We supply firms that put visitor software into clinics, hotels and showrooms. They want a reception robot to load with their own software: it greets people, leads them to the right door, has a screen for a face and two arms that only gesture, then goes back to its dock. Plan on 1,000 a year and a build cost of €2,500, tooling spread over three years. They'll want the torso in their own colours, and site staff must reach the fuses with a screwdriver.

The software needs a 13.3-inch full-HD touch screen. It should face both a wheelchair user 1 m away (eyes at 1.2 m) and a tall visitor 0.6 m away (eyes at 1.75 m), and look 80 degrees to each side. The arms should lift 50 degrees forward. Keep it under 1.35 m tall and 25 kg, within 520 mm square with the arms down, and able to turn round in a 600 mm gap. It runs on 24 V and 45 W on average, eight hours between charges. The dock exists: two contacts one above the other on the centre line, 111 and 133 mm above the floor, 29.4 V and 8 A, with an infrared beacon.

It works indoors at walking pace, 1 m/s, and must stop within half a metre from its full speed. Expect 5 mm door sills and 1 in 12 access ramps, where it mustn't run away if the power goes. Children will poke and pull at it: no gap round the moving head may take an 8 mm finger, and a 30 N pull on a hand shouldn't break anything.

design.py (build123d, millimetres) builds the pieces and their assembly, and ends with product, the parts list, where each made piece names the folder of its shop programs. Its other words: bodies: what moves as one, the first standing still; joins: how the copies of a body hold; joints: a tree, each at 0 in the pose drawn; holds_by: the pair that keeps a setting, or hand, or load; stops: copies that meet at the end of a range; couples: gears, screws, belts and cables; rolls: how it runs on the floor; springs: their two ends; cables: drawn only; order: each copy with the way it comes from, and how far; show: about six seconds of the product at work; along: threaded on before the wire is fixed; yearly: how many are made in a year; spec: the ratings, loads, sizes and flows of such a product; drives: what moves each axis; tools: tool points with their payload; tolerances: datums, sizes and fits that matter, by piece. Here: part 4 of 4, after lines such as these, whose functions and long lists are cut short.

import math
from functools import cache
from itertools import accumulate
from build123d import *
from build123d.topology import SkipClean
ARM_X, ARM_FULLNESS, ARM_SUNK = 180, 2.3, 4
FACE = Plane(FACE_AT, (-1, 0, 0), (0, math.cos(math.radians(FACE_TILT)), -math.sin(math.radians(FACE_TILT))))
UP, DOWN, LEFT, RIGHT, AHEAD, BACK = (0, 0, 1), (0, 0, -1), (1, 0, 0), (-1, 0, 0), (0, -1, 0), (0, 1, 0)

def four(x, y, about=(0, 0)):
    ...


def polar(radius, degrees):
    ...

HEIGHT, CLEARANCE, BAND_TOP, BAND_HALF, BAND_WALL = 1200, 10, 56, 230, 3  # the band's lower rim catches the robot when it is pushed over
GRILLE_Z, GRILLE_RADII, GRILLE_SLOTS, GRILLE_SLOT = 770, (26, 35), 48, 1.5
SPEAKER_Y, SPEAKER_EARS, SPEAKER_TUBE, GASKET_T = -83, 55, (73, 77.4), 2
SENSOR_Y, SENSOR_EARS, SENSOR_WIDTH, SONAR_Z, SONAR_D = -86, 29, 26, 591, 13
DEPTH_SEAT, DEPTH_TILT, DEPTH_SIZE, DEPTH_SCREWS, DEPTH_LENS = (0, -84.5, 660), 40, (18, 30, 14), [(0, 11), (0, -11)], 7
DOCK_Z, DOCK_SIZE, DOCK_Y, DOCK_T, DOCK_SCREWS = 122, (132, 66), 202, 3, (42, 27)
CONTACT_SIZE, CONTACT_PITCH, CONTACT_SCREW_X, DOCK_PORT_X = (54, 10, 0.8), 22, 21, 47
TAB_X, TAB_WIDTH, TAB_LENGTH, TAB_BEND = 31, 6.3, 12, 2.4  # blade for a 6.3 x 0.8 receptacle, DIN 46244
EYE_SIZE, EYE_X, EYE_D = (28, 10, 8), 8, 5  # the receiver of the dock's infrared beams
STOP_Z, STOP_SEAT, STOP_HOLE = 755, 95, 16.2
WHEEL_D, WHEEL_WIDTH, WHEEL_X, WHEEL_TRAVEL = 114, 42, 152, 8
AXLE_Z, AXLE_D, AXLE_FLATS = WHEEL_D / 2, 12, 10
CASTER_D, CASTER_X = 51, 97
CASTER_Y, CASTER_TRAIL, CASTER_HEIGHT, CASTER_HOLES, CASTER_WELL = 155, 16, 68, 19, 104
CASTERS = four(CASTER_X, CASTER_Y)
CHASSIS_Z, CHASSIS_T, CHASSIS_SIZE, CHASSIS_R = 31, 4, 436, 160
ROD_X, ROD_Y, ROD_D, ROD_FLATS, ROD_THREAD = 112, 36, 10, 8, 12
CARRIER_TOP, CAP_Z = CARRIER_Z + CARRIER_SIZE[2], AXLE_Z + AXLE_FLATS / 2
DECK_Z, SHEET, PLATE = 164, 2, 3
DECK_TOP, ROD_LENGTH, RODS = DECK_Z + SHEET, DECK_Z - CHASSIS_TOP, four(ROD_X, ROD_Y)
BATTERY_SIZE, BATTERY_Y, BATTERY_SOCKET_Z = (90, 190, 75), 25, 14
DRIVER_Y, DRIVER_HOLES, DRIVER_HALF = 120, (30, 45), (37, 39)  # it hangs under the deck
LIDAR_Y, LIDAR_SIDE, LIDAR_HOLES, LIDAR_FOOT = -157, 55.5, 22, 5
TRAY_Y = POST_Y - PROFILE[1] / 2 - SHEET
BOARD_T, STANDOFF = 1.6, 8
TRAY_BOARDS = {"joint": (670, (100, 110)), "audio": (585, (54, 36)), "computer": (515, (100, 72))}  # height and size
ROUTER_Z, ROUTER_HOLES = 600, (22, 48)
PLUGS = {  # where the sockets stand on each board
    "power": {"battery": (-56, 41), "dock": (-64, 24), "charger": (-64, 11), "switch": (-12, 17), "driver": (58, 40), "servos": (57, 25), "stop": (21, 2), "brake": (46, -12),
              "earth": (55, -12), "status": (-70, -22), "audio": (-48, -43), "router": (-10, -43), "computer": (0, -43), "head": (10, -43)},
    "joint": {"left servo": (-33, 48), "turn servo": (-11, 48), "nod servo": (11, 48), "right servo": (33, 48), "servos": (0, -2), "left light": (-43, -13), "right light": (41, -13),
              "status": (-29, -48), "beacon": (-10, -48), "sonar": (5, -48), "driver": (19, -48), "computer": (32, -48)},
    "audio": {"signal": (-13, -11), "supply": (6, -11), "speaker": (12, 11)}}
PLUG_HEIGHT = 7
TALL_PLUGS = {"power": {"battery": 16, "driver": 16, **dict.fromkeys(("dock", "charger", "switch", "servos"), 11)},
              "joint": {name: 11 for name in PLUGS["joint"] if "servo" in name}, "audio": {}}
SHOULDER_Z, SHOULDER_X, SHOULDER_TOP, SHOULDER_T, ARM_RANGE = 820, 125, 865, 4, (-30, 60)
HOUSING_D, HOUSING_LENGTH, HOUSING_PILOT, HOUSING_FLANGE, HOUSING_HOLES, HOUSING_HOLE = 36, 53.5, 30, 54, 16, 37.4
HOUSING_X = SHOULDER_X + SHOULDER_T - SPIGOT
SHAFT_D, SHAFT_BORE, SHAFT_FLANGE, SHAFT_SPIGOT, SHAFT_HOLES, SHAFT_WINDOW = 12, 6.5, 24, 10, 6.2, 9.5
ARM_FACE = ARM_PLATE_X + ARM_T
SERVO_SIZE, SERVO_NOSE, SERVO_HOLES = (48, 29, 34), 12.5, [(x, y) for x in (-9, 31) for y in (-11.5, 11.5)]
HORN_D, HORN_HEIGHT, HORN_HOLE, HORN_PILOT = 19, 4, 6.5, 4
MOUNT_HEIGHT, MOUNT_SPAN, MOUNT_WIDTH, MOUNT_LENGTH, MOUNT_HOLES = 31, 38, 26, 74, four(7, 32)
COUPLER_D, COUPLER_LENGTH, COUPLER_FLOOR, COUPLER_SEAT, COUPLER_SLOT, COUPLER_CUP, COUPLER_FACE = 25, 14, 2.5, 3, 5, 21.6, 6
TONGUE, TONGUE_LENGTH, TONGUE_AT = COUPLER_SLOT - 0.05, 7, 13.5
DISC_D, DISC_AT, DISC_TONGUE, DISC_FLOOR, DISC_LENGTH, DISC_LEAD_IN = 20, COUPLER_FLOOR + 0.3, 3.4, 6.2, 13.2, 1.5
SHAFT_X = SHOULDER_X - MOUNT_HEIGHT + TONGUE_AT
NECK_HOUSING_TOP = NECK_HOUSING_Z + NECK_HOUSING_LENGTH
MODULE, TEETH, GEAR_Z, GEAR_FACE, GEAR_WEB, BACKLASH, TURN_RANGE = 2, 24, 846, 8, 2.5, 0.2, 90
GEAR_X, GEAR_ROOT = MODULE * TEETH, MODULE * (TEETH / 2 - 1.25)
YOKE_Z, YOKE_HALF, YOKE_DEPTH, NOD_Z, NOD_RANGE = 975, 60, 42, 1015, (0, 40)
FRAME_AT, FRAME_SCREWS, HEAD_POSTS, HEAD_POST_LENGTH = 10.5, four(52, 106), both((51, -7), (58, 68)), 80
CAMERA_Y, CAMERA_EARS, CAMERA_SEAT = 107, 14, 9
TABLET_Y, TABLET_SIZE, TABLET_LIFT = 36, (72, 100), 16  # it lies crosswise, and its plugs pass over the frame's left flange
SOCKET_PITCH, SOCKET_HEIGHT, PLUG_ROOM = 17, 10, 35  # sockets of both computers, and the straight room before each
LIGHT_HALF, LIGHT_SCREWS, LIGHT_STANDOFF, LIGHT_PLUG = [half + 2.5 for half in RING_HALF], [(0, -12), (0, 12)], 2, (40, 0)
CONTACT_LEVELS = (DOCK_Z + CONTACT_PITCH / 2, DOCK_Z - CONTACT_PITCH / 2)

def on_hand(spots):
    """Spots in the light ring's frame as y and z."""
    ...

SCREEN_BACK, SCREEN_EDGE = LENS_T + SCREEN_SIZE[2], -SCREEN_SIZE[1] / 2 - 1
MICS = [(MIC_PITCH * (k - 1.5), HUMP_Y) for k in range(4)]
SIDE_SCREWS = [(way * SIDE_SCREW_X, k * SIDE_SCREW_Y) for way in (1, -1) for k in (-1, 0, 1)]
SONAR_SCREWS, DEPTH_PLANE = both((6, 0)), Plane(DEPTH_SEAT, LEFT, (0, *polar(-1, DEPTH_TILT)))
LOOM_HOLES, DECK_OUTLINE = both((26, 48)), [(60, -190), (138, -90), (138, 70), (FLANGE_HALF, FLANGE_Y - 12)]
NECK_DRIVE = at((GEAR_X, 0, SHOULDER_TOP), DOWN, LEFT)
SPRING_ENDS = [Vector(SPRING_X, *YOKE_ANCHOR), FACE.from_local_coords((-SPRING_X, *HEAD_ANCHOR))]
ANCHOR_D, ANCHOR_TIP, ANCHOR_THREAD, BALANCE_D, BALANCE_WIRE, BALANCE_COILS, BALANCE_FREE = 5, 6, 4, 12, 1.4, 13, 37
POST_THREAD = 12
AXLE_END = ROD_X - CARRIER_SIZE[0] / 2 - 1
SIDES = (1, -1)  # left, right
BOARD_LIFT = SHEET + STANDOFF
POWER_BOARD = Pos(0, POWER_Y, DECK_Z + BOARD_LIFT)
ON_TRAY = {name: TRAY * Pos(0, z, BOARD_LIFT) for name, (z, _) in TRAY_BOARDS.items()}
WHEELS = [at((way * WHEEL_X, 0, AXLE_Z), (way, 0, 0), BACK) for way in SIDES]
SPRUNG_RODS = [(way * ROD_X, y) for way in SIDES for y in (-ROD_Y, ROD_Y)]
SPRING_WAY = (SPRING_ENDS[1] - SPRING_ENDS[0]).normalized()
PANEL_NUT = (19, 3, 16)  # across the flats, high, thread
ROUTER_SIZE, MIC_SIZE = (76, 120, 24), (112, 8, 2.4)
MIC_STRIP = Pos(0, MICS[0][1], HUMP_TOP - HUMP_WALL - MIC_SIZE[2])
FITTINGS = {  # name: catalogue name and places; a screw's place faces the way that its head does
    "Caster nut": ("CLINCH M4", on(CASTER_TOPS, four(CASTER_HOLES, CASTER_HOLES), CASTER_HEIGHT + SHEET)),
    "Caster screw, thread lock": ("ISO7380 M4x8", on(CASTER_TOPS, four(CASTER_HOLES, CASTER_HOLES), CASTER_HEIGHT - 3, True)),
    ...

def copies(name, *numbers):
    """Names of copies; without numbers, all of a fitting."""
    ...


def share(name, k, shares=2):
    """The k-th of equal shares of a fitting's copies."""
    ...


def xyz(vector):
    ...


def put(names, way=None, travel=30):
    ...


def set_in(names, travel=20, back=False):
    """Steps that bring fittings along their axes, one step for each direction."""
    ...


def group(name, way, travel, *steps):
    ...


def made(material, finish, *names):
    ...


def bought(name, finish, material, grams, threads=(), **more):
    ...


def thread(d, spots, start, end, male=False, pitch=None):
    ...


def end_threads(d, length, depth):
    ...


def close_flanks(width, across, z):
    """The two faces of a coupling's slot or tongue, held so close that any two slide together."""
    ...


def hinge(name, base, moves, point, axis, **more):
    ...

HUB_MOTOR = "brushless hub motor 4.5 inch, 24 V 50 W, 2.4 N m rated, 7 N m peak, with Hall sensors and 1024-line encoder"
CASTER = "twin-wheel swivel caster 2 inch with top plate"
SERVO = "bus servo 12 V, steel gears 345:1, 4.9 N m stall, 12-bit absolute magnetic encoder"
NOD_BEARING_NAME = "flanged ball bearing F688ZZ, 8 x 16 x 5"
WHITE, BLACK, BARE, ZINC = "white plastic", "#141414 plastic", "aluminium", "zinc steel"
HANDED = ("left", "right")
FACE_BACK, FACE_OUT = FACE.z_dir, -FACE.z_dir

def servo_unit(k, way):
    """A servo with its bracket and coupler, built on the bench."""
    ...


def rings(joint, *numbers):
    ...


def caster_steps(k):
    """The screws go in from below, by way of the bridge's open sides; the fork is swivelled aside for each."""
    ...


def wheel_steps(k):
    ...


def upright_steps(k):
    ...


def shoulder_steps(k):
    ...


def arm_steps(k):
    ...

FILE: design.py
def arm_copies(k):
    side, n = HANDED[k].title(), k + 1
    return [*(f"{name}-{n}" for name in ("Shoulder shaft", "Shaft clip", "Coupler", "Coupler disc", "Servo horn", "Arm plate", "Light board")),
            *(f"{side} {name}-1" for name in ("inner arm", "outer arm", "inner hand", "outer hand", "light ring")),
            *copies("Shoulder bearing inner ring", 2 * k + 1, 2 * k + 2), *copies("Peg clip", 2 * k + 1, 2 * k + 2), *share("Coupler screw, thread lock", k, 3),
            *(copy for name in ("Arm plate screw, thread lock", "Arm stop screw, thread lock", "Light standoff", "Light board screw", "Outer arm screw", "Inner arm screw") for copy in share(name, k))]


def every(*names):
    """All copies of fittings, and the one copy of each other piece."""
    return [copy for name in names for copy in (copies(name) if name in FITTINGS else [name + "-1"])]


def pressed(names, hosts):
    """Press joins of copies into their hosts, in equal shares."""
    return [[name, hosts[k * len(hosts) // len(names)], "press"] for k, name in enumerate(names)]


def lead(d, *corners, finish="black rubber"):
    """A cable through its corners, each rounded to over three diameters. A body's name among them holds for those that follow."""
    points, owner = [], "frame"
    for corner in corners:
        if isinstance(corner, str):
            owner = corner
        else:
            points.append((owner, Vector(corner)))
    ways = [(b - a).normalized() for (_, a), (_, b) in zip(points, points[1:])]
    through = [(*points[0], ways[0])]
    for (owner, point), before, after in zip(points[1:], ways, ways[1:]):
        reach = 3.3 * d * math.tan(math.radians(before.get_angle(after) / 2))
        through += [(owner, point - before * reach, before), (owner, point + after * reach, after)] if reach > 0.2 else [(owner, point, after)]
    return {"d": d, "finish": finish, "through": [[owner, xyz(point), xyz(way)] for owner, point, way in [*through, (*points[-1], ways[-1])]]}


def plug(board, name, rise):
    """A socket on a board, and the corner that lies rise over it."""
    place, high = POWER_BOARD if board == "power" else ON_TRAY[board], TALL_PLUGS[board].get(name, PLUG_HEIGHT)
    return [(place * Pos(*PLUGS[board][name], BOARD_T + high + z)).position for z in (0, rise)]


def onto(board, name, rise):
    return plug(board, name, rise)[::-1]


def over_tray(name, rise=13):
    """From the joint board up past the top of the tray."""
    socket, corner = plug("joint", name, rise)
    return socket, corner, Vector(corner.X, corner.Y, 748)


def through_deck(k, offset, low, high):
    """Up through the left (0) or right (1) grommet, beside the other leads."""
    return [Vector(*LOOM_HOLES[k], z) + Vector(offset) for z in (low, high)]


def to_power(name, k, offset, low, rise):
    """Through a grommet and over to a socket of the power board."""
    corner, socket = onto("power", name, rise)
    return [*through_deck(k, offset, low, corner.Z), corner, socket]


def port(k, drop):
    """The k-th socket from the middle of the navigation computer's lower edge, and the corner that lies drop below its plug."""
    z, (_, high) = TRAY_BOARDS["computer"]
    return [Vector(k * SOCKET_PITCH, TRAY_Y + BOARD_LIFT + BOARD_T + SOCKET_HEIGHT / 2, z - high / 2 - low) for low in (0, PLUG_ROOM + drop)]


def in_head(*points):
    return [FACE.from_local_coords(p) for p in points]


def light_lead(side, way):
    """Its plug at the hand, 4 x 2.8 mm, passes the shaft's window and bore."""
    entry, inside, board = way * (SHAFT_X + SHAFT_WINDOW - 0.7), way * (ARM_FACE + 7), ARM_FACE + LIGHT_STANDOFF + BOARD_T
    edge, socket = on_hand([(LIGHT_HALF[0] + 10, 0), LIGHT_PLUG])
    return lead(1.6, *over_tray(f"{side} light"), (way * 40, 22, 790), (way * 108, 22, 776), (entry, 0, 776), f"{side} arm", (entry, 0, SHOULDER_Z), (inside, 0, SHOULDER_Z),
                (inside, -14, 700), (way * (board + 6), *edge), (way * (board + 10), *socket), (way * (board + 4.3), *socket))


def through_neck(x, y, k):
    """Up the spindle, round the nod servo, over the interaction computer and back into its k-th socket from the middle."""
    edge, row, level, lane = -TABLET_SIZE[1] / 2, TABLET_Y + k * SOCKET_PITCH, TABLET_Z + SOCKET_HEIGHT / 2, 24 + 6 * k
    bend = edge - PLUG_ROOM - 14
    return [(x, y, 795), "neck", (x, y, YOKE_Z + 8), (-lane, y, NOD_Z - 17),
            "head", *in_head((lane, row, level + 18), (bend, row, level + 29), (bend, row, level), (edge, row, level))]


DOCK_INSIDE, TABLET_EDGES, TABLET_Z = DOCK_Y + DOCK_T, (TABLET_Y - TABLET_SIZE[0] / 2, TABLET_Y + TABLET_SIZE[0] / 2), FRAME_AT + TABLET_LIFT + BOARD_T
SERVO_BACK = SHOULDER_X - MOUNT_HEIGHT - SERVO_SIZE[2]
BATTERY_PLUG, DRIVER_FRONT = Vector(0, BATTERY_Y - BATTERY_SIZE[1] / 2 + 8, CHASSIS_Z + BATTERY_SOCKET_Z), DRIVER_Y - DRIVER_HALF[1]

ROUTER_Y, ROUTER_ENDS = TRAY_Y - ROUTER_SIZE[2] / 2, (ROUTER_Z - ROUTER_SIZE[1] / 2, ROUTER_Z + ROUTER_SIZE[1] / 2)
CABLES = [
    # base
    lead(6, BATTERY_PLUG, BATTERY_PLUG + (0, -30, 0), (-22, -92, 124), *to_power("battery", 1, (4, -4), 124, 22), finish="red rubber"),
    *(lead(2.5, (-TAB_X, DOCK_INSIDE - TAB_LENGTH, z), (-TAB_X, 180, z), (-30, 150, low), *to_power("dock", 1, offset, low, rise))
      for z, low, offset, rise in zip(CONTACT_LEVELS, (129, 114), ((-4, 5), (0, 6.5)), (12, 15))),
    lead(5, (-DOCK_PORT_X, DOCK_INSIDE - 15, DOCK_Z), (-DOCK_PORT_X, 160, DOCK_Z), *to_power("charger", 1, (-4, -3), DOCK_Z, 20)),
    lead(4, (DOCK_PORT_X, DOCK_INSIDE - 17, DOCK_Z), (DOCK_PORT_X, 160, DOCK_Z), *to_power("switch", 0, (5, -2), DOCK_Z, 36), finish="red rubber"),
    lead(6, (22, DRIVER_FRONT, 143), *to_power("driver", 0, (-4, -4), 143, 22), finish="red rubber"),
    lead(2.5, (12, DRIVER_FRONT, 151), *to_power("brake", 0, (-5.5, 4), 151, 14)),
    lead(2, *plug("power", "earth", 14), (*SIDE_SCREWS[2], 196.6), (*SIDE_SCREWS[2], DECK_TOP + 2), finish="green rubber"),
    *(lead(5, (way * DRIVER_HALF[0], 122, 148), (way * 82, 122, 148), (way * 82, 60, AXLE_Z), f"{side} carrier", (way * 81, 0, AXLE_Z), (way * (AXLE_END + 9), 0, AXLE_Z))
      for side, way in zip(HANDED, SIDES)),
    lead(3, (28, DRIVER_FRONT, 151), *through_deck(0, (-1, 6.5), 151, 260), (-19, 66.6, 400), *onto("joint", "driver", 20)),
    lead(2.5, (0, DOCK_Y - EYE_SIZE[2], DOCK_Z), (0, 170, DOCK_Z), *through_deck(0, (4, 5), 128, 260), (10, 66.6, 400), *onto("joint", "beacon", 20)),
    lead(3, (0, LIDAR_Y + LIDAR_SIDE / 2, 180), (0, port(0, 0)[0].Y, 180), port(0, 0)[0]),
    # column
    lead(5, *plug("power", "servos", 16), (30, 80, 300), (0, 72.6, 400), *onto("joint", "servos", 22), finish="red rubber"),
    lead(4, *plug("power", "status", 50), (-20, 78, 320), (29, 66.6, 420), *onto("joint", "status", 20)),
    lead(3, *plug("power", "stop", 50), (44, 82, 305), (44, 82, 728), (44, 66, STOP_Z), (7.5, 66, STOP_Z)),
    lead(3, *plug("power", "computer", 150), *port(-1, 25)[::-1], finish="red rubber"),
    lead(3, *plug("power", "router", 80), (-12, ROUTER_Y, 380), (-12, ROUTER_Y, ROUTER_ENDS[0]), finish="red rubber"),
    lead(3, *plug("power", "audio", 60), (-6, 60.6, 400), *onto("audio", "supply", 14), finish="red rubber"),
    lead(4, *port(-2, 14), (-28, ROUTER_Y, port(-2, 14)[1].Z), (-28, ROUTER_Y, ROUTER_ENDS[0]), finish="blue rubber"),
    lead(3, *port(2, 10), (36, 76.6, port(2, 10)[1].Z), (-32, 76.6, 590), *onto("joint", "computer", 30)),
    lead(3.5, *port(1, 12), (8, -30, port(1, 12)[1].Z), DEPTH_PLANE.from_local_coords((0, 0, -50)), DEPTH_SEAT),
    lead(3, *plug("audio", "speaker", 34), (-22, 80.6, 738), (-22, 20, GRILLE_Z - 15), (-22, SPEAKER_Y + 40, GRILLE_Z - 15)),
    lead(2.5, *plug("joint", "sonar", 16), (-26, 62.6, 741), (-26, -5, 741), (0, -62, SONAR_Z + 7), (0, SENSOR_Y, SONAR_Z + 7)),
    # shoulders and neck
    *(lead(4, *over_tray(f"{side} servo", 14), (way * 34, 6, SHOULDER_Z - 18), (way * SERVO_BACK, 6, SHOULDER_Z - 18)) for side, way in zip(HANDED, SIDES)),
    *(light_lead(side, way) for side, way in zip(HANDED, SIDES)),
    lead(4, *over_tray("turn servo", 14), (38, 56, 875), (GEAR_X + 14, 28, 912.5), (GEAR_X + 18, 6, 912.5), (GEAR_X + 18, 6, SHOULDER_TOP + SERVO_SIZE[2])),
    lead(4, *over_tray("nod servo", 14), (-3.5, 3.5, 795), "neck", (-3.5, 3.5, YOKE_Z + 8), (-20, 8, NOD_Z - 14), (-20, 6, NOD_Z + 18), (YOKE_HALF - MOUNT_HEIGHT - SERVO_SIZE[2], 6, NOD_Z + 18)),
    lead(4, *plug("power", "head", 80), (-3.5, -3.5, 400), *through_neck(-3.5, -3.5, 1), finish="red rubber"),
    lead(4, (3, ROUTER_Y, ROUTER_ENDS[1]), (3, ROUTER_Y, 700), *through_neck(2.5, -3.5, 0), finish="blue rubber"),
    lead(3, *plug("audio", "signal", 28), (20, 74.6, 738), *through_neck(2.5, 2.5, -1)),
    # head
    lead(1, "head", *in_head((0, TABLET_EDGES[0], TABLET_Z + 2), (0, -16, TABLET_Z + 2), (0, -16, SCREEN_BACK))),
    lead(2, "head", *in_head((0, TABLET_EDGES[1], TABLET_Z - 0.8), (0, CAMERA_Y, TABLET_Z - 0.8), (0, CAMERA_Y, CAMERA_SEAT + BOARD_T))),
    lead(2, "head", *in_head((8, TABLET_EDGES[1] - 6, TABLET_Z), (8, TABLET_EDGES[1] - 6, TABLET_Z + 14)), (0, MICS[0][1], 1180), MIC_STRIP.position),
]


product = {
    "name": "Reception service robot",
    "yearly": 1000,
    "pieces": {
        **made("ABS", WHITE, "Front shell", "Rear shell", "Base cover", "Chest panel", "Collar", "Back collar", "Service hatch", "Neck sleeve", "Head rim", "Head back",
               "Microphone cover", *(f"{side} {name}" for side in ("Left", "Right") for name in ("inner arm", "outer arm", "inner hand", "outer hand"))),
        **made("ABS", BLACK, "Waist band", "Bib", "Back yoke", "Bottom band", "Dock panel"),
        **made("PC", "#0c0c10 plastic", "Belly window"),  # a dark grade that passes the depth camera's infrared
        **made("PC", "#19e6e6 plastic", "Left light ring", "Right light ring"),
        **made("acetal (POM)", "#e8e6dc plastic", "Spindle gear", "Servo gear"),
        **made("aluminium 5052-H32", "black paint", "Chassis plate", "Battery door"),
        **made("steel DC01", ZINC, "Caster bridge", "Battery strap", "Servo bracket"),
        **made("mild steel S235", ZINC, "Axle cap"),
        **made("aluminium 5052-H32", BARE, "Deck", "Side wall", "Board tray", "Skirt bracket", "Shell bracket", "Sensor bracket", "Head frame", "Shoulder plate", "Yoke"),
        **made("aluminium 5052-H32", "white paint", "Neck shield"),
        **made("aluminium 6061-T6", BARE, "Wheel carrier", "Arm plate", "Shoulder housing", "Neck housing", "Neck spindle", "Coupler"),
        **made("aluminium 6063-T6", BARE, "Upright"),
        **made("stainless steel 303", "stainless steel", "Shoulder shaft"),
        **made("steel C45", "blackened steel", "Nod stub"),
        **made("spring steel", "spring steel", "Wheel spring", "Balance spring"),
        **made("brass C360", "brass", "Coupler disc"),
        **made("brass C260", "nickel", "Dock contact"),
        **made("foam", "dark grey foam", "Battery pad", "Speaker gasket"),
        **made("FR4", "green plastic", "Power board", "Joint board", "Audio board"),
        **made("FR4", "white plastic", "Light board"),
        "Hub motor stator": bought(HUB_MOTOR, "steel", "steel", 780),
        "Hub motor rotor": bought(HUB_MOTOR, BARE, "aluminium", 470),
        "Tyre": bought(HUB_MOTOR, "black rubber", "rubber", 150),
        "Caster plate": bought(CASTER, ZINC, "steel", 55),
        "Caster fork": bought(CASTER, BLACK, "PA6", 35),
        "Caster wheel": bought(CASTER, "dark grey rubber", "PA6", 40),
        "Servo": bought(SERVO, BLACK, "aluminium", 72, thread(3, SERVO_HOLES, 0, -6)),
        "Servo horn": bought(SERVO, BARE, "aluminium", 4, thread(2.5, [polar(HORN_HOLE, 90 * k) for k in range(4)], HORN_HEIGHT, 0.2)),
        **{f"{joint} bearing {ring} ring": {"bought": name} for joint, name in (("Shoulder", "BEARING 6901"), ("Neck", "BEARING 6805")) for ring in ("inner", "outer")},
        "Nod bearing inner ring": bought(NOD_BEARING_NAME, "steel", "bearing steel 100Cr6", 1.4),
        "Nod bearing outer ring": bought(NOD_BEARING_NAME, "steel", "bearing steel 100Cr6", 3),
        "Shaft clip": {"bought": "DIN6799 10"},
        "Spindle circlip": bought("circlip DIN 471 25 x 1.2", "blackened steel", "spring steel", 2, flexible=True),
        "Guide rod": bought("linear shaft 10 g6 x 129, hardened and ground, ends tapped M5, with spanner flats", "steel", "bearing steel 100Cr6", 75, end_threads(5, ROD_LENGTH, ROD_THREAD)),
        "Guide bush": bought("linear ball bushing LM10LUU, 10 x 19 x 55", "steel", "bearing steel 100Cr6", 62),
        "Bump tube": bought("rubber buffer tube 9.7 x 18 x 56, 90 Shore A", "black rubber", "rubber NBR", 13),
        "Bump washer": bought("rubber buffer washer 9.7 x 18 x 2", "black rubber", "rubber NBR", 0.5),
        "Nod buffer": bought("rubber buffer bonded on a steel sleeve, 4 x 9 x 7", "black rubber", "rubber NBR", 1.2),  # the screw clamps the sleeve; drawn as one solid
        "Peg clip": bought("tubular spring clip for a plain 6 mm stud, 7 mm hole", "blackened steel", "spring steel", 0.6, flexible=True),
        "Grommet": bought("open rubber grommet for a 26 mm hole", "black rubber", "rubber EPDM", 2),
        "Head post": bought("hexagon spacer M4 x 80, female both ends", BARE, "aluminium 6061-T6", 8, end_threads(4, HEAD_POST_LENGTH, POST_THREAD)),
        "Yoke spring post": bought("spring anchor post with head, M3, 5 x 20", "stainless steel", "stainless steel 303", 3, thread(3, [(0, 0)], 0, -ANCHOR_THREAD, True)),
        "Head spring post": bought("spring anchor post with head, M3, 5 x 14", "stainless steel", "stainless steel 303", 2, thread(3, [(0, 0)], 0, -ANCHOR_THREAD, True)),
        "Battery": bought("lithium-ion battery pack 7S4P, 24 V 20 Ah, with protection board and thermistor, 40 A fuse and XT60 socket", "#1f4fa8 plastic", "PVC", 2600),
        "Motor driver": bought("two-channel hub motor driver 24 V, 2 x 15 A peak, CAN, with quick-stop input", "black paint", "aluminium", 260),
        "Lidar": bought("time-of-flight lidar scanner 40 m, 15 Hz, 5 V 2 W", BLACK, "ABS", 105),
        "Navigation computer": bought("single-board computer 12 V 8 W with heat sink", "green plastic", "FR4", 95),
        "Interaction computer": bought("eight-core single-board computer 12 V 8 W with heat sink", "green plastic", "FR4", 95),
        "Router": bought("dual-band router module 12 V 3 W", "dark grey plastic", "ABS", 110, thread(3, four(*ROUTER_HOLES), 0, 6)),
        "Face lens": bought("toughened cover glass 2 mm with touch sensor, printed black", "#101012 plastic", "glass", 385),
        "Lens tape": bought("double-sided foam tape 0.5 mm, die-cut", "black foam", "foam", 4),
        **{f"{side} band tape": bought("double-sided acrylic foam tape 12 x 0.25 mm", "black foam", "foam", 0.7) for side in ("Left", "Right")},
        "Screen": bought("LCD panel 13.3 inch 1920 x 1080 eDP, 12 V 5 W", "steel", "glass", 280),
        "Face camera": bought("USB camera module 8 megapixels, 110 degrees, 5 V 1 W", "#101012 plastic", "FR4", 4),
        "Microphone strip": bought("four-microphone line array USB, 5 V 0.5 W", "green plastic", "FR4", 6),
        "Depth camera": bought("USB time-of-flight depth camera, 70 degrees high and 60 wide, 0.2 to 4 m, 5 V 2 W", BLACK, "aluminium", 18, thread(3, DEPTH_SCREWS, 0, 6)),
        "Ultrasonic sensor": bought("ultrasonic range sensor 40 kHz, 5 V 0.1 W", BLACK, "ABS", 9, thread(3, SONAR_SCREWS, 0, 6)),
        "Beacon receiver": bought("two-eye infrared receiver module 38 kHz, 3.3 V 0.01 W", BLACK, "ABS", 3),
        "Speaker": bought("loudspeaker 4 ohm 5 W in a sealed box", BLACK, "ABS", 190),
        "Power switch": bought("snap-in rocker switch 19 x 13, 16 A", BLACK, "PA6", 5),
        "Charging socket": bought("panel socket GX16, 4 pins of 5 A, two to a pole", "nickel", "zinc", 12, thread(16, [(0, 0)], 0, -9, True, 1)),
        "Emergency stop button": bought("latching emergency stop button 16 mm, normally closed, 24 V 3 A", "#c8201a plastic", "PC", 22, thread(16, [(0, 0)], 0, -12, True, 1)),
        "Panel nut": bought("panel nut M16 x 1", "nickel", "brass C360", 3, thread(16, [(0, 0)], 0, PANEL_NUT[1], pitch=1)),
        **{name: {"bought": part} for name, (part, _) in FITTINGS.items()},
    },
    "bodies": {
        "frame": ["Chassis plate-1"],
        **{f"{side} carrier": [f"Wheel carrier-{k + 1}", f"Axle cap-{k + 1}", f"Hub motor stator-{k + 1}", *copies("Guide bush", 2 * k + 1, 2 * k + 2), *share("Axle screw, thread lock", k)]
           for k, side in enumerate(HANDED)},
        **{f"{side} wheel": [f"Hub motor rotor-{k + 1}", f"Tyre-{k + 1}"] for k, side in enumerate(HANDED)},
        **{f"caster {part} {k}": [f"Caster {part}-{k}"] for k in range(1, 5) for part in ("fork", "wheel")},
        **{f"{side} arm": arm_copies(k) for k, side in enumerate(HANDED)},
        "neck": [*every("Neck spindle", "Spindle gear", "Spindle circlip", "Spindle pin", "Neck sleeve", "Yoke", "Neck shield", "Yoke screw, thread lock", "Sleeve screw", "Shield screw",
                        "Nod buffer", "Buffer nut", "Buffer screw, thread lock", "Yoke spring post", "Balance spring"),
                 "Servo-3", "Servo bracket-3", *share("Servo bracket nut", 2, 3), *share("Servo screw, thread lock", 2, 3),
                 *share("Servo bracket screw, thread lock", 2, 3), *copies("Neck bearing inner ring", 1, 2), *copies("Nod bearing outer ring", 1, 2)],
        "servo gear": ["Servo horn-4", *every("Servo gear", "Gear screw, thread lock")],
        "head": [*every("Head frame", "Head rim", "Head back", "Face lens", "Lens tape", "Screen", "Face camera", "Interaction computer", "Microphone cover", "Microphone strip",
                        "Head spring post", "Ear nut", "Stub screw, thread lock", "Head frame screw", "Camera screw", "Head standoff", "Head computer screw", "Head post screw", "Head back screw"),
                 "Servo horn-3", "Coupler-3", "Coupler disc-3", *share("Coupler screw, thread lock", 2, 3), *copies("Nod stub", 1, 2), *copies("Nod bearing inner ring", 1, 2), *copies("Head post", 1, 2, 3, 4)],
    },
    "joins": [
        *pressed(every("Deck nut", "Driver nut", "Lidar nut", "Deck standoff"), ["Deck-1"]), *pressed(copies("Tray standoff"), ["Board tray-1"]),
        *pressed(copies("Bracket nut"), copies("Skirt bracket", 1, 2) + copies("Shell bracket", 1, 2, 3, 4)),
        *pressed(copies("Shell insert"), ["Front shell-1"]),  # knurled, and melted in hot
        *pressed(every("Head standoff", "Ear nut"), ["Head frame-1"]), *pressed(copies("Light standoff"), copies("Arm plate", 1, 2)),
        *pressed(copies("Door nut"), ["Chassis plate-1"]), *pressed(copies("Caster nut"), copies("Caster bridge", 1, 2, 3, 4)),
        *pressed(copies("Servo bracket nut"), copies("Servo bracket", 1, 2, 3)), *pressed(copies("Side wall nut"), copies("Side wall", 1, 2)),
        *(join for name in ("Bump washer", "Bump tube") for join in pressed(copies(name, 1, 2, 3, 4), copies("Guide rod", 1, 2, 3, 4))),
        *([f"Guide bush-{k + 1}", f"Wheel carrier-{k // 2 + 1}", "glue"] for k in range(4)),  # with retaining compound
        # Inner rings are sliding fits, between a shoulder of their shaft and its clip.
        *pressed(copies("Shoulder bearing outer ring", 1, 2, 3, 4), copies("Shoulder housing", 1, 2)),
        *pressed(copies("Neck bearing outer ring", 1, 2), ["Neck housing-1"]), *pressed(copies("Spindle pin"), ["Neck spindle-1"]),
        *pressed(copies("Nod bearing outer ring", 1, 2) + copies("Buffer nut"), ["Yoke-1"]),
        *([f"Peg clip-{k + 1}", host, join] for k in range(4) for host, join in ((f"Arm plate-{k // 2 + 1}", "snap"), (f"{HANDED[k // 2].title()} inner hand-1", "clamp"))),
        *([f"{side} light ring-1", f"{side} outer hand-1", "glue"] for side in ("Left", "Right")),
        *([f"Shaft clip-{k}", f"Shoulder shaft-{k}", "snap"] for k in (1, 2)), *([f"Grommet-{k}", "Deck-1", "snap"] for k in (1, 2)),
        ["Spindle circlip-1", "Neck spindle-1", "snap"], ["Power switch-1", "Dock panel-1", "snap"],
        ["Battery pad-1", "Battery strap-1", "glue"], ["Speaker gasket-1", "Speaker-1", "glue"], ["Belly window-1", "Chest panel-1", "glue"],
        *([f"{side} band tape-1", host, "glue"] for side in ("Left", "Right") for host in ("Front shell-1", "Waist band-1")), ["Beacon receiver-1", "Dock panel-1", "glue"],
        ["Lens tape-1", "Head rim-1", "glue"], ["Face lens-1", "Lens tape-1", "glue"], ["Screen-1", "Face lens-1", "glue"],
        ["Microphone strip-1", "Microphone cover-1", "glue"], ["Microphone cover-1", "Head back-1", "glue"],
    ],
    "tolerances": {
        "Coupler": {"features": close_flanks(COUPLER_SLOT, BACK, (COUPLER_FLOOR + COUPLER_FACE) / 2)},
        "Coupler disc": {"features": close_flanks(TONGUE, BACK, DISC_TONGUE / 2) + close_flanks(COUPLER_SLOT, LEFT, (DISC_FLOOR + DISC_LENGTH) / 2)},
        **{name: {"features": close_flanks(TONGUE, BACK, TONGUE_LENGTH / 2)} for name in ("Shoulder shaft", "Nod stub")},
    },
    "joints": [
        *({"name": f"{side} suspension", "type": "slide", "on": "frame", "moves": f"{side} carrier", "at": [way * ROD_X, 0, AXLE_Z], "axis": xyz(UP),
           "range": [-WHEEL_TRAVEL, WHEEL_TRAVEL], "holds_by": "load"} for side, way in zip(HANDED, SIDES)),
        *(hinge(f"{side} wheel", f"{side} carrier", f"{side} wheel", place.position, LEFT) for side, place in zip(HANDED, WHEELS)),
        *(hinge(f"caster swivel {k}", "frame", f"caster fork {k}", (x, y, CASTER_HEIGHT), UP) for k, (x, y) in enumerate(CASTERS, 1)),
        *(hinge(f"caster wheel {k}", f"caster fork {k}", f"caster wheel {k}", (x, y + CASTER_TRAIL, CASTER_D / 2), LEFT) for k, (x, y) in enumerate(CASTERS, 1)),
        *(hinge(f"{side} shoulder", "frame", f"{side} arm", (way * (HOUSING_X + HOUSING_LENGTH / 2), 0, SHOULDER_Z), RIGHT, range=list(ARM_RANGE)) for side, way in zip(HANDED, SIDES)),
        hinge("head turn", "frame", "neck", (0, 0, NECK_HOUSING_TOP), UP, range=[-TURN_RANGE, TURN_RANGE]),
        hinge("servo gear", "frame", "servo gear", NECK_DRIVE.position, UP),
        hinge("head nod", "neck", "head", (0, 0, NOD_Z), RIGHT, range=list(NOD_RANGE)),
    ],
    # Shoulders, turn and nod also have hard stops, 1 to 4 degrees beyond the controller's ranges.
    "stops": [{"joint": f"{side} suspension", "at": travel, "between": [f"Guide bush-{2 * k + 1}", f"{stop}-{2 * k + 1}"]}
              for k, side in enumerate(HANDED) for travel, stop in ((WHEEL_TRAVEL, "Bump tube"), (-WHEEL_TRAVEL, "Bump washer"))],
    "couples": [{"follows": "servo gear", "drive": "head turn", "ratio": -1, "between": ["Servo gear-1", "Spindle gear-1"]}],
    "drives": [
        *({"joint": f"{side} wheel", "by": [f"Hub motor stator-{k}", f"Hub motor rotor-{k}"], "rated": 2.4, "peak": 7, "speed": 1200, "brake": False} for k, side in enumerate(HANDED, 1)),
        *({"joint": joint, "by": [f"Servo-{k}", f"Servo horn-{k}"], "rated": rated, "peak": peak, "speed": speed, "brake": False} for k, (joint, rated, peak, speed) in enumerate(
            [("left shoulder", 1.6, 4.9, 60), ("right shoulder", 1.6, 4.9, 60), ("head nod", 1.6, 4.9, 30), ("head turn", 1.5, 4.5, 60)], 1)),
    ],
    "tools": [{"on": f"{side.title()} outer hand-1", "at": [way * (ARM_X + 10), -135, 525], "payload_kg": 0} for side, way in zip(HANDED, SIDES)],  # the paddles only gesture
    "rolls": {"along": xyz(AHEAD), "wheels": [["left wheel", "Tyre-1"], ["right wheel", "Tyre-2"], *([f"caster wheel {k}", f"Caster wheel-{k}"] for k in range(1, 5))]},
    "springs": [
        *({"copy": f"Wheel spring-{k + 1}", "from": [f"{HANDED[k // 2]} carrier", [x, y, CARRIER_TOP]], "to": ["frame", [x, y, DECK_Z]]} for k, (x, y) in enumerate(SPRUNG_RODS)),
        {"copy": "Balance spring-1", "from": ["neck", xyz(SPRING_ENDS[0] - SPRING_WAY * (ANCHOR_D / 2))], "to": ["head", xyz(SPRING_ENDS[1] + SPRING_WAY * (ANCHOR_D / 2))]},
    ],
    # Rails, all from the power board. Each 24 V branch has a fuse no larger than its plugs and leads bear:
    #   24 V battery, 30 A fuse, 28 A peak. Its lead plugs into the pack's end once the pack is in its bay.
    #   Charge, 29.4 V 8 A, 10 A fuse: dock contacts and charging socket each have a plug and an ideal diode, so that neither the battery nor the other charger stands on them.
    #   24 V drives, behind the 30 A stop relay, which closes on precharged capacitors: wheels 16.5 A peak, 20 A fuse; servos 9.5 A peak, 15 A fuse.
    #   12 V servos, 4 x 5 A: on the joint board, a converter and a 10 A plug for each servo, which stalls at 4.2 A.
    #   24 V logic, 5 A fuse, through the power switch: converters for 12 V computers, 3 A, and 5 V audio; the stop loop and the joint board's own 5 V converter, 1 A fuse. They stay on at a stop.
    #   The ground is bonded to the frame at one point, by a lead to a screw of the deck.
    # Stop: the normally closed button, or a broken lead, at once switches the servos' converters off and takes 24 V off the motor driver's quick-stop input;
    #   the wheels stand in 0.7 s, and a capacitor holds the relay for 1 s. The joint board reads the loop and the drives' rail, and so finds a welded relay.
    #   Once it has dropped, as also with the power off, the relay's break contact lays a 1.5 ohm resistor across the drives' rail. The hub motors then brake as generators,
    #   through the driver's diodes: on a ramp of 1 in 12 the robot creeps at 0.2 m/s, and it can still be pushed aside.
    # Status lead, power board to joint board: 24 V logic, the stop loop, the battery's voltage, the charging current, and the voltages on dock contacts and charging socket.
    # Hub motors: phases, Hall sensors and encoder in one lead each, through the axle, from the motor driver (24 V drives; CAN from the joint board).
    # Servos with their encoders: 12 V servos and the serial bus, one lead each from the joint board; the nod servo's passes through the spindle. No brakes, no fans.
    # Hand lights: 5 V, switched by the joint board, through the shoulder shafts. Ultrasonic sensor (5 V) and beacon receiver (3.3 V): joint board. Inertial sensor: on the joint board.
    # Lidar and depth camera: USB with 5 V, navigation computer, which has CAN to the joint board and network to the router.
    # Screen with its touch sensor, face camera and microphones: interaction computer, whose 12 V, network and line output pass through the spindle.
    # Speaker: audio board (5 V), from that line output, so that the computer that listens can cancel its own echo.
    # Leads are sleeved through spindle and shafts and tied to the uprights; sleeves, ties and plugs are not drawn
    "cables": CABLES,
    "order": [
        put("Chassis plate-1"), *set_in("Door nut"), *(step for k in range(4) for step in caster_steps(k)), *set_in("Bridge screw, thread lock", 50),
        put(copies("Bump washer", 1, 2, 3, 4), UP), *wheel_steps(0), *wheel_steps(1),
        # Each carrier sets its two rods parallel and at its own pitch before their screws are done up.
        put(copies("Guide rod", 1, 2, 3, 4), UP, 100), *set_in("Chassis screw, thread lock", 45), put(copies("Bump tube", 1, 2, 3, 4), UP, 100), put(copies("Wheel spring", 1, 2, 3, 4), UP, 100),
        *group("strap", UP, 140, put("Battery strap-1"), put("Battery pad-1", DOWN, 85)), *set_in("Strap screw", 140),
        *upright_steps(0), *upright_steps(1), *set_in("Upright foot screw, thread lock", 50), *set_in("Wall foot screw, thread lock", 50),
        *group("deck", UP, 740, put("Deck-1"), *set_in("Deck nut"), *set_in("Driver nut"), *set_in("Lidar nut"), *set_in("Deck standoff", 15, True), put(copies("Grommet", 1, 2), UP, 15),
               put("Motor driver-1", DOWN), *set_in("Driver screw, thread lock", 40)),
        *set_in("Wall top screw, thread lock"), *set_in("Deck screw, thread lock"),
        put("Lidar-1", UP), *set_in("Lidar screw", 60), put("Power board-1", UP, 50), *set_in("Power board screw", 50),
        *(step for k, name in enumerate(copies("Skirt bracket", 1, 2) + copies("Shell bracket", 1, 2, 3, 4))
          for step in group(f"shell bracket {k + 1}", (SIDES[k % 2], 0, 0), 30, put(name), *set_in([f"Bracket nut-{k + 1}"], 10))), *set_in("Bracket screw", 35),
        *group("tray", AHEAD, 180, put("Board tray-1"), *set_in("Tray standoff", 15, True), put("Router-1", AHEAD), *set_in("Router screw"),
               put(every("Joint board", "Audio board", "Navigation computer"), BACK), *set_in("Tray board screw")), *set_in("Tray screw", 35),
        *group("shoulders", UP, 100, put("Shoulder plate-1"),
               put(["Servo-4", "Servo horn-4"], UP), *set_in("Neck servo screw, thread lock", 85), put("Servo gear-1", DOWN, 80), *set_in("Gear screw, thread lock", 80),
               *group("neck bearings", UP, 45, put("Neck housing-1"), put(rings("Neck", 1), DOWN, 10), put(rings("Neck", 2), UP, 10)),
               *set_in("Neck housing screw, thread lock", 55), *group("spindle", UP, 80, put("Neck spindle-1"), *set_in("Spindle pin")),
               put("Spindle gear-1", DOWN, 80), put("Spindle circlip-1", DOWN, 65), *shoulder_steps(0), *shoulder_steps(1)),
        *set_in("Upright top screw, thread lock", 50), *arm_steps(0), *arm_steps(1),
        *group("yoke", UP, 60, put("Yoke-1"), put(rings("Nod", 1), LEFT, 10), put(rings("Nod", 2), RIGHT, 10), *set_in("Buffer nut"),
               put("Neck sleeve-1", DOWN), *set_in("Sleeve screw", 100),
               put("Neck shield-1", UP, 95), *set_in("Shield screw", 100)), *set_in("Yoke screw, thread lock", 100),
        *group("nod drive", UP, 70, *servo_unit(2, LEFT)), *set_in(share("Servo bracket screw, thread lock", 2, 3)),
        put("Bottom band-1", DOWN, 60), *set_in("Band screw", 40), {"put": ["Base cover-1"], "path": [[0, 0, 26], [0, -230, 0]]}, *set_in("Base cover screw", 60),
        {"group": "front", "steps": [put("Front shell-1"), *set_in("Shell insert", 120), put("Left band tape-1", LEFT), put("Right band tape-1", RIGHT), put("Waist band-1", AHEAD, 140),
               *group("chest", AHEAD, 140, put("Chest panel-1"), put("Belly window-1", BACK, 120)), put("Bib-1", AHEAD, 140), put("Collar-1", AHEAD, 140), *set_in("Front panel screw", 130),
               *group("speaker", BACK, 100, put("Speaker-1"), put("Speaker gasket-1", AHEAD)), *set_in("Speaker screw", 100),
               *group("sensors", BACK, 120, put("Sensor bracket-1"), put("Depth camera-1", DEPTH_PLANE.z_dir), put("Ultrasonic sensor-1", AHEAD), *set_in("Sensor screw")), *set_in("Sensor bracket screw", 100)]},
        {"put": ["@front"], "path": [[0, -110, 0], [0, 0, 8], [0, -150, 0]]}, *set_in("Front shell screw", 250),
        *group("rear", BACK, 260, put("Rear shell-1"), put("Back yoke-1", BACK, 120), put("Back collar-1", BACK, 120), *set_in("Rear panel screw", 110),
               put("Emergency stop button-1", BACK, 45), put("Panel nut-2", AHEAD, 100),
               *group("dock panel", BACK, 50, put("Dock panel-1"), put(copies("Dock contact", 1, 2), BACK), *set_in("Contact screw"), *set_in("Contact nut"),
                      put(every("Power switch", "Charging socket"), BACK), put(every("Panel nut", "Beacon receiver"), AHEAD)), *set_in("Dock panel screw", 40)),
        *set_in("Rear shell screw", 60), put("Service hatch-1", BACK, 60), *set_in("Hatch screw", 50),
        *group("face", FACE_OUT, 130, put("Head rim-1"), put("Lens tape-1", FACE_OUT),
               *group("display", FACE_OUT, 20, put("Face lens-1"), put("Screen-1", FACE_BACK)), put("Face camera-1", FACE_BACK), *set_in("Camera screw"),
               *group("head frame", FACE_BACK, 20, put("Head frame-1"), *set_in("Head standoff", 20, True), *set_in("Ear nut"),
                      put("Interaction computer-1", FACE_BACK, 60), *set_in("Head computer screw", 60),
                      put(copies("Head post", 1, 2, 3, 4), FACE_BACK, 70), *set_in("Head post screw")), *set_in("Head frame screw", 95)),
        put("Nod stub-1", LEFT, 40), put("Nod stub-2", RIGHT, 40), *set_in("Stub screw, thread lock"),
        put(every("Nod buffer", "Yoke spring post", "Head spring post"), RIGHT), *set_in("Buffer screw, thread lock"), put("Balance spring-1", SPRING_WAY.cross(Vector(LEFT)), 15),
        *group("head back", FACE_BACK, 110, put("Head back-1"), *group("microphones", UP, 25, put("Microphone cover-1"), put("Microphone strip-1", DOWN, 25))), *set_in("Head back screw", 55),
        put("Battery-1", DOWN, 110), put("Battery door-1", DOWN, 35), *set_in("Door screw", 35),
    ],
    "show": [
        {"move": {"roll": 300}, "seconds": 1.5},
        {"light": True, "move": {"head turn": 40, "left shoulder": 55, "head nod": 10}, "seconds": 1.2},
        {"move": {"head turn": -55, "left shoulder": -15, "right shoulder": 55, "head nod": 30}, "seconds": 1.8},
        {"move": {"head turn": 0, "left shoulder": 30, "right shoulder": 30, "head nod": 5}, "seconds": 1},
        {"move": {"roll": 0, "left shoulder": 0, "right shoulder": 0, "head nod": 0}, "seconds": 1.5},
    ],
    "spec": {"size": [2 * BAND_HALF, 2 * BAND_HALF, HEIGHT], "grams": 21100, "volts": 24, "watts": 45, "run_hours": 8},
}
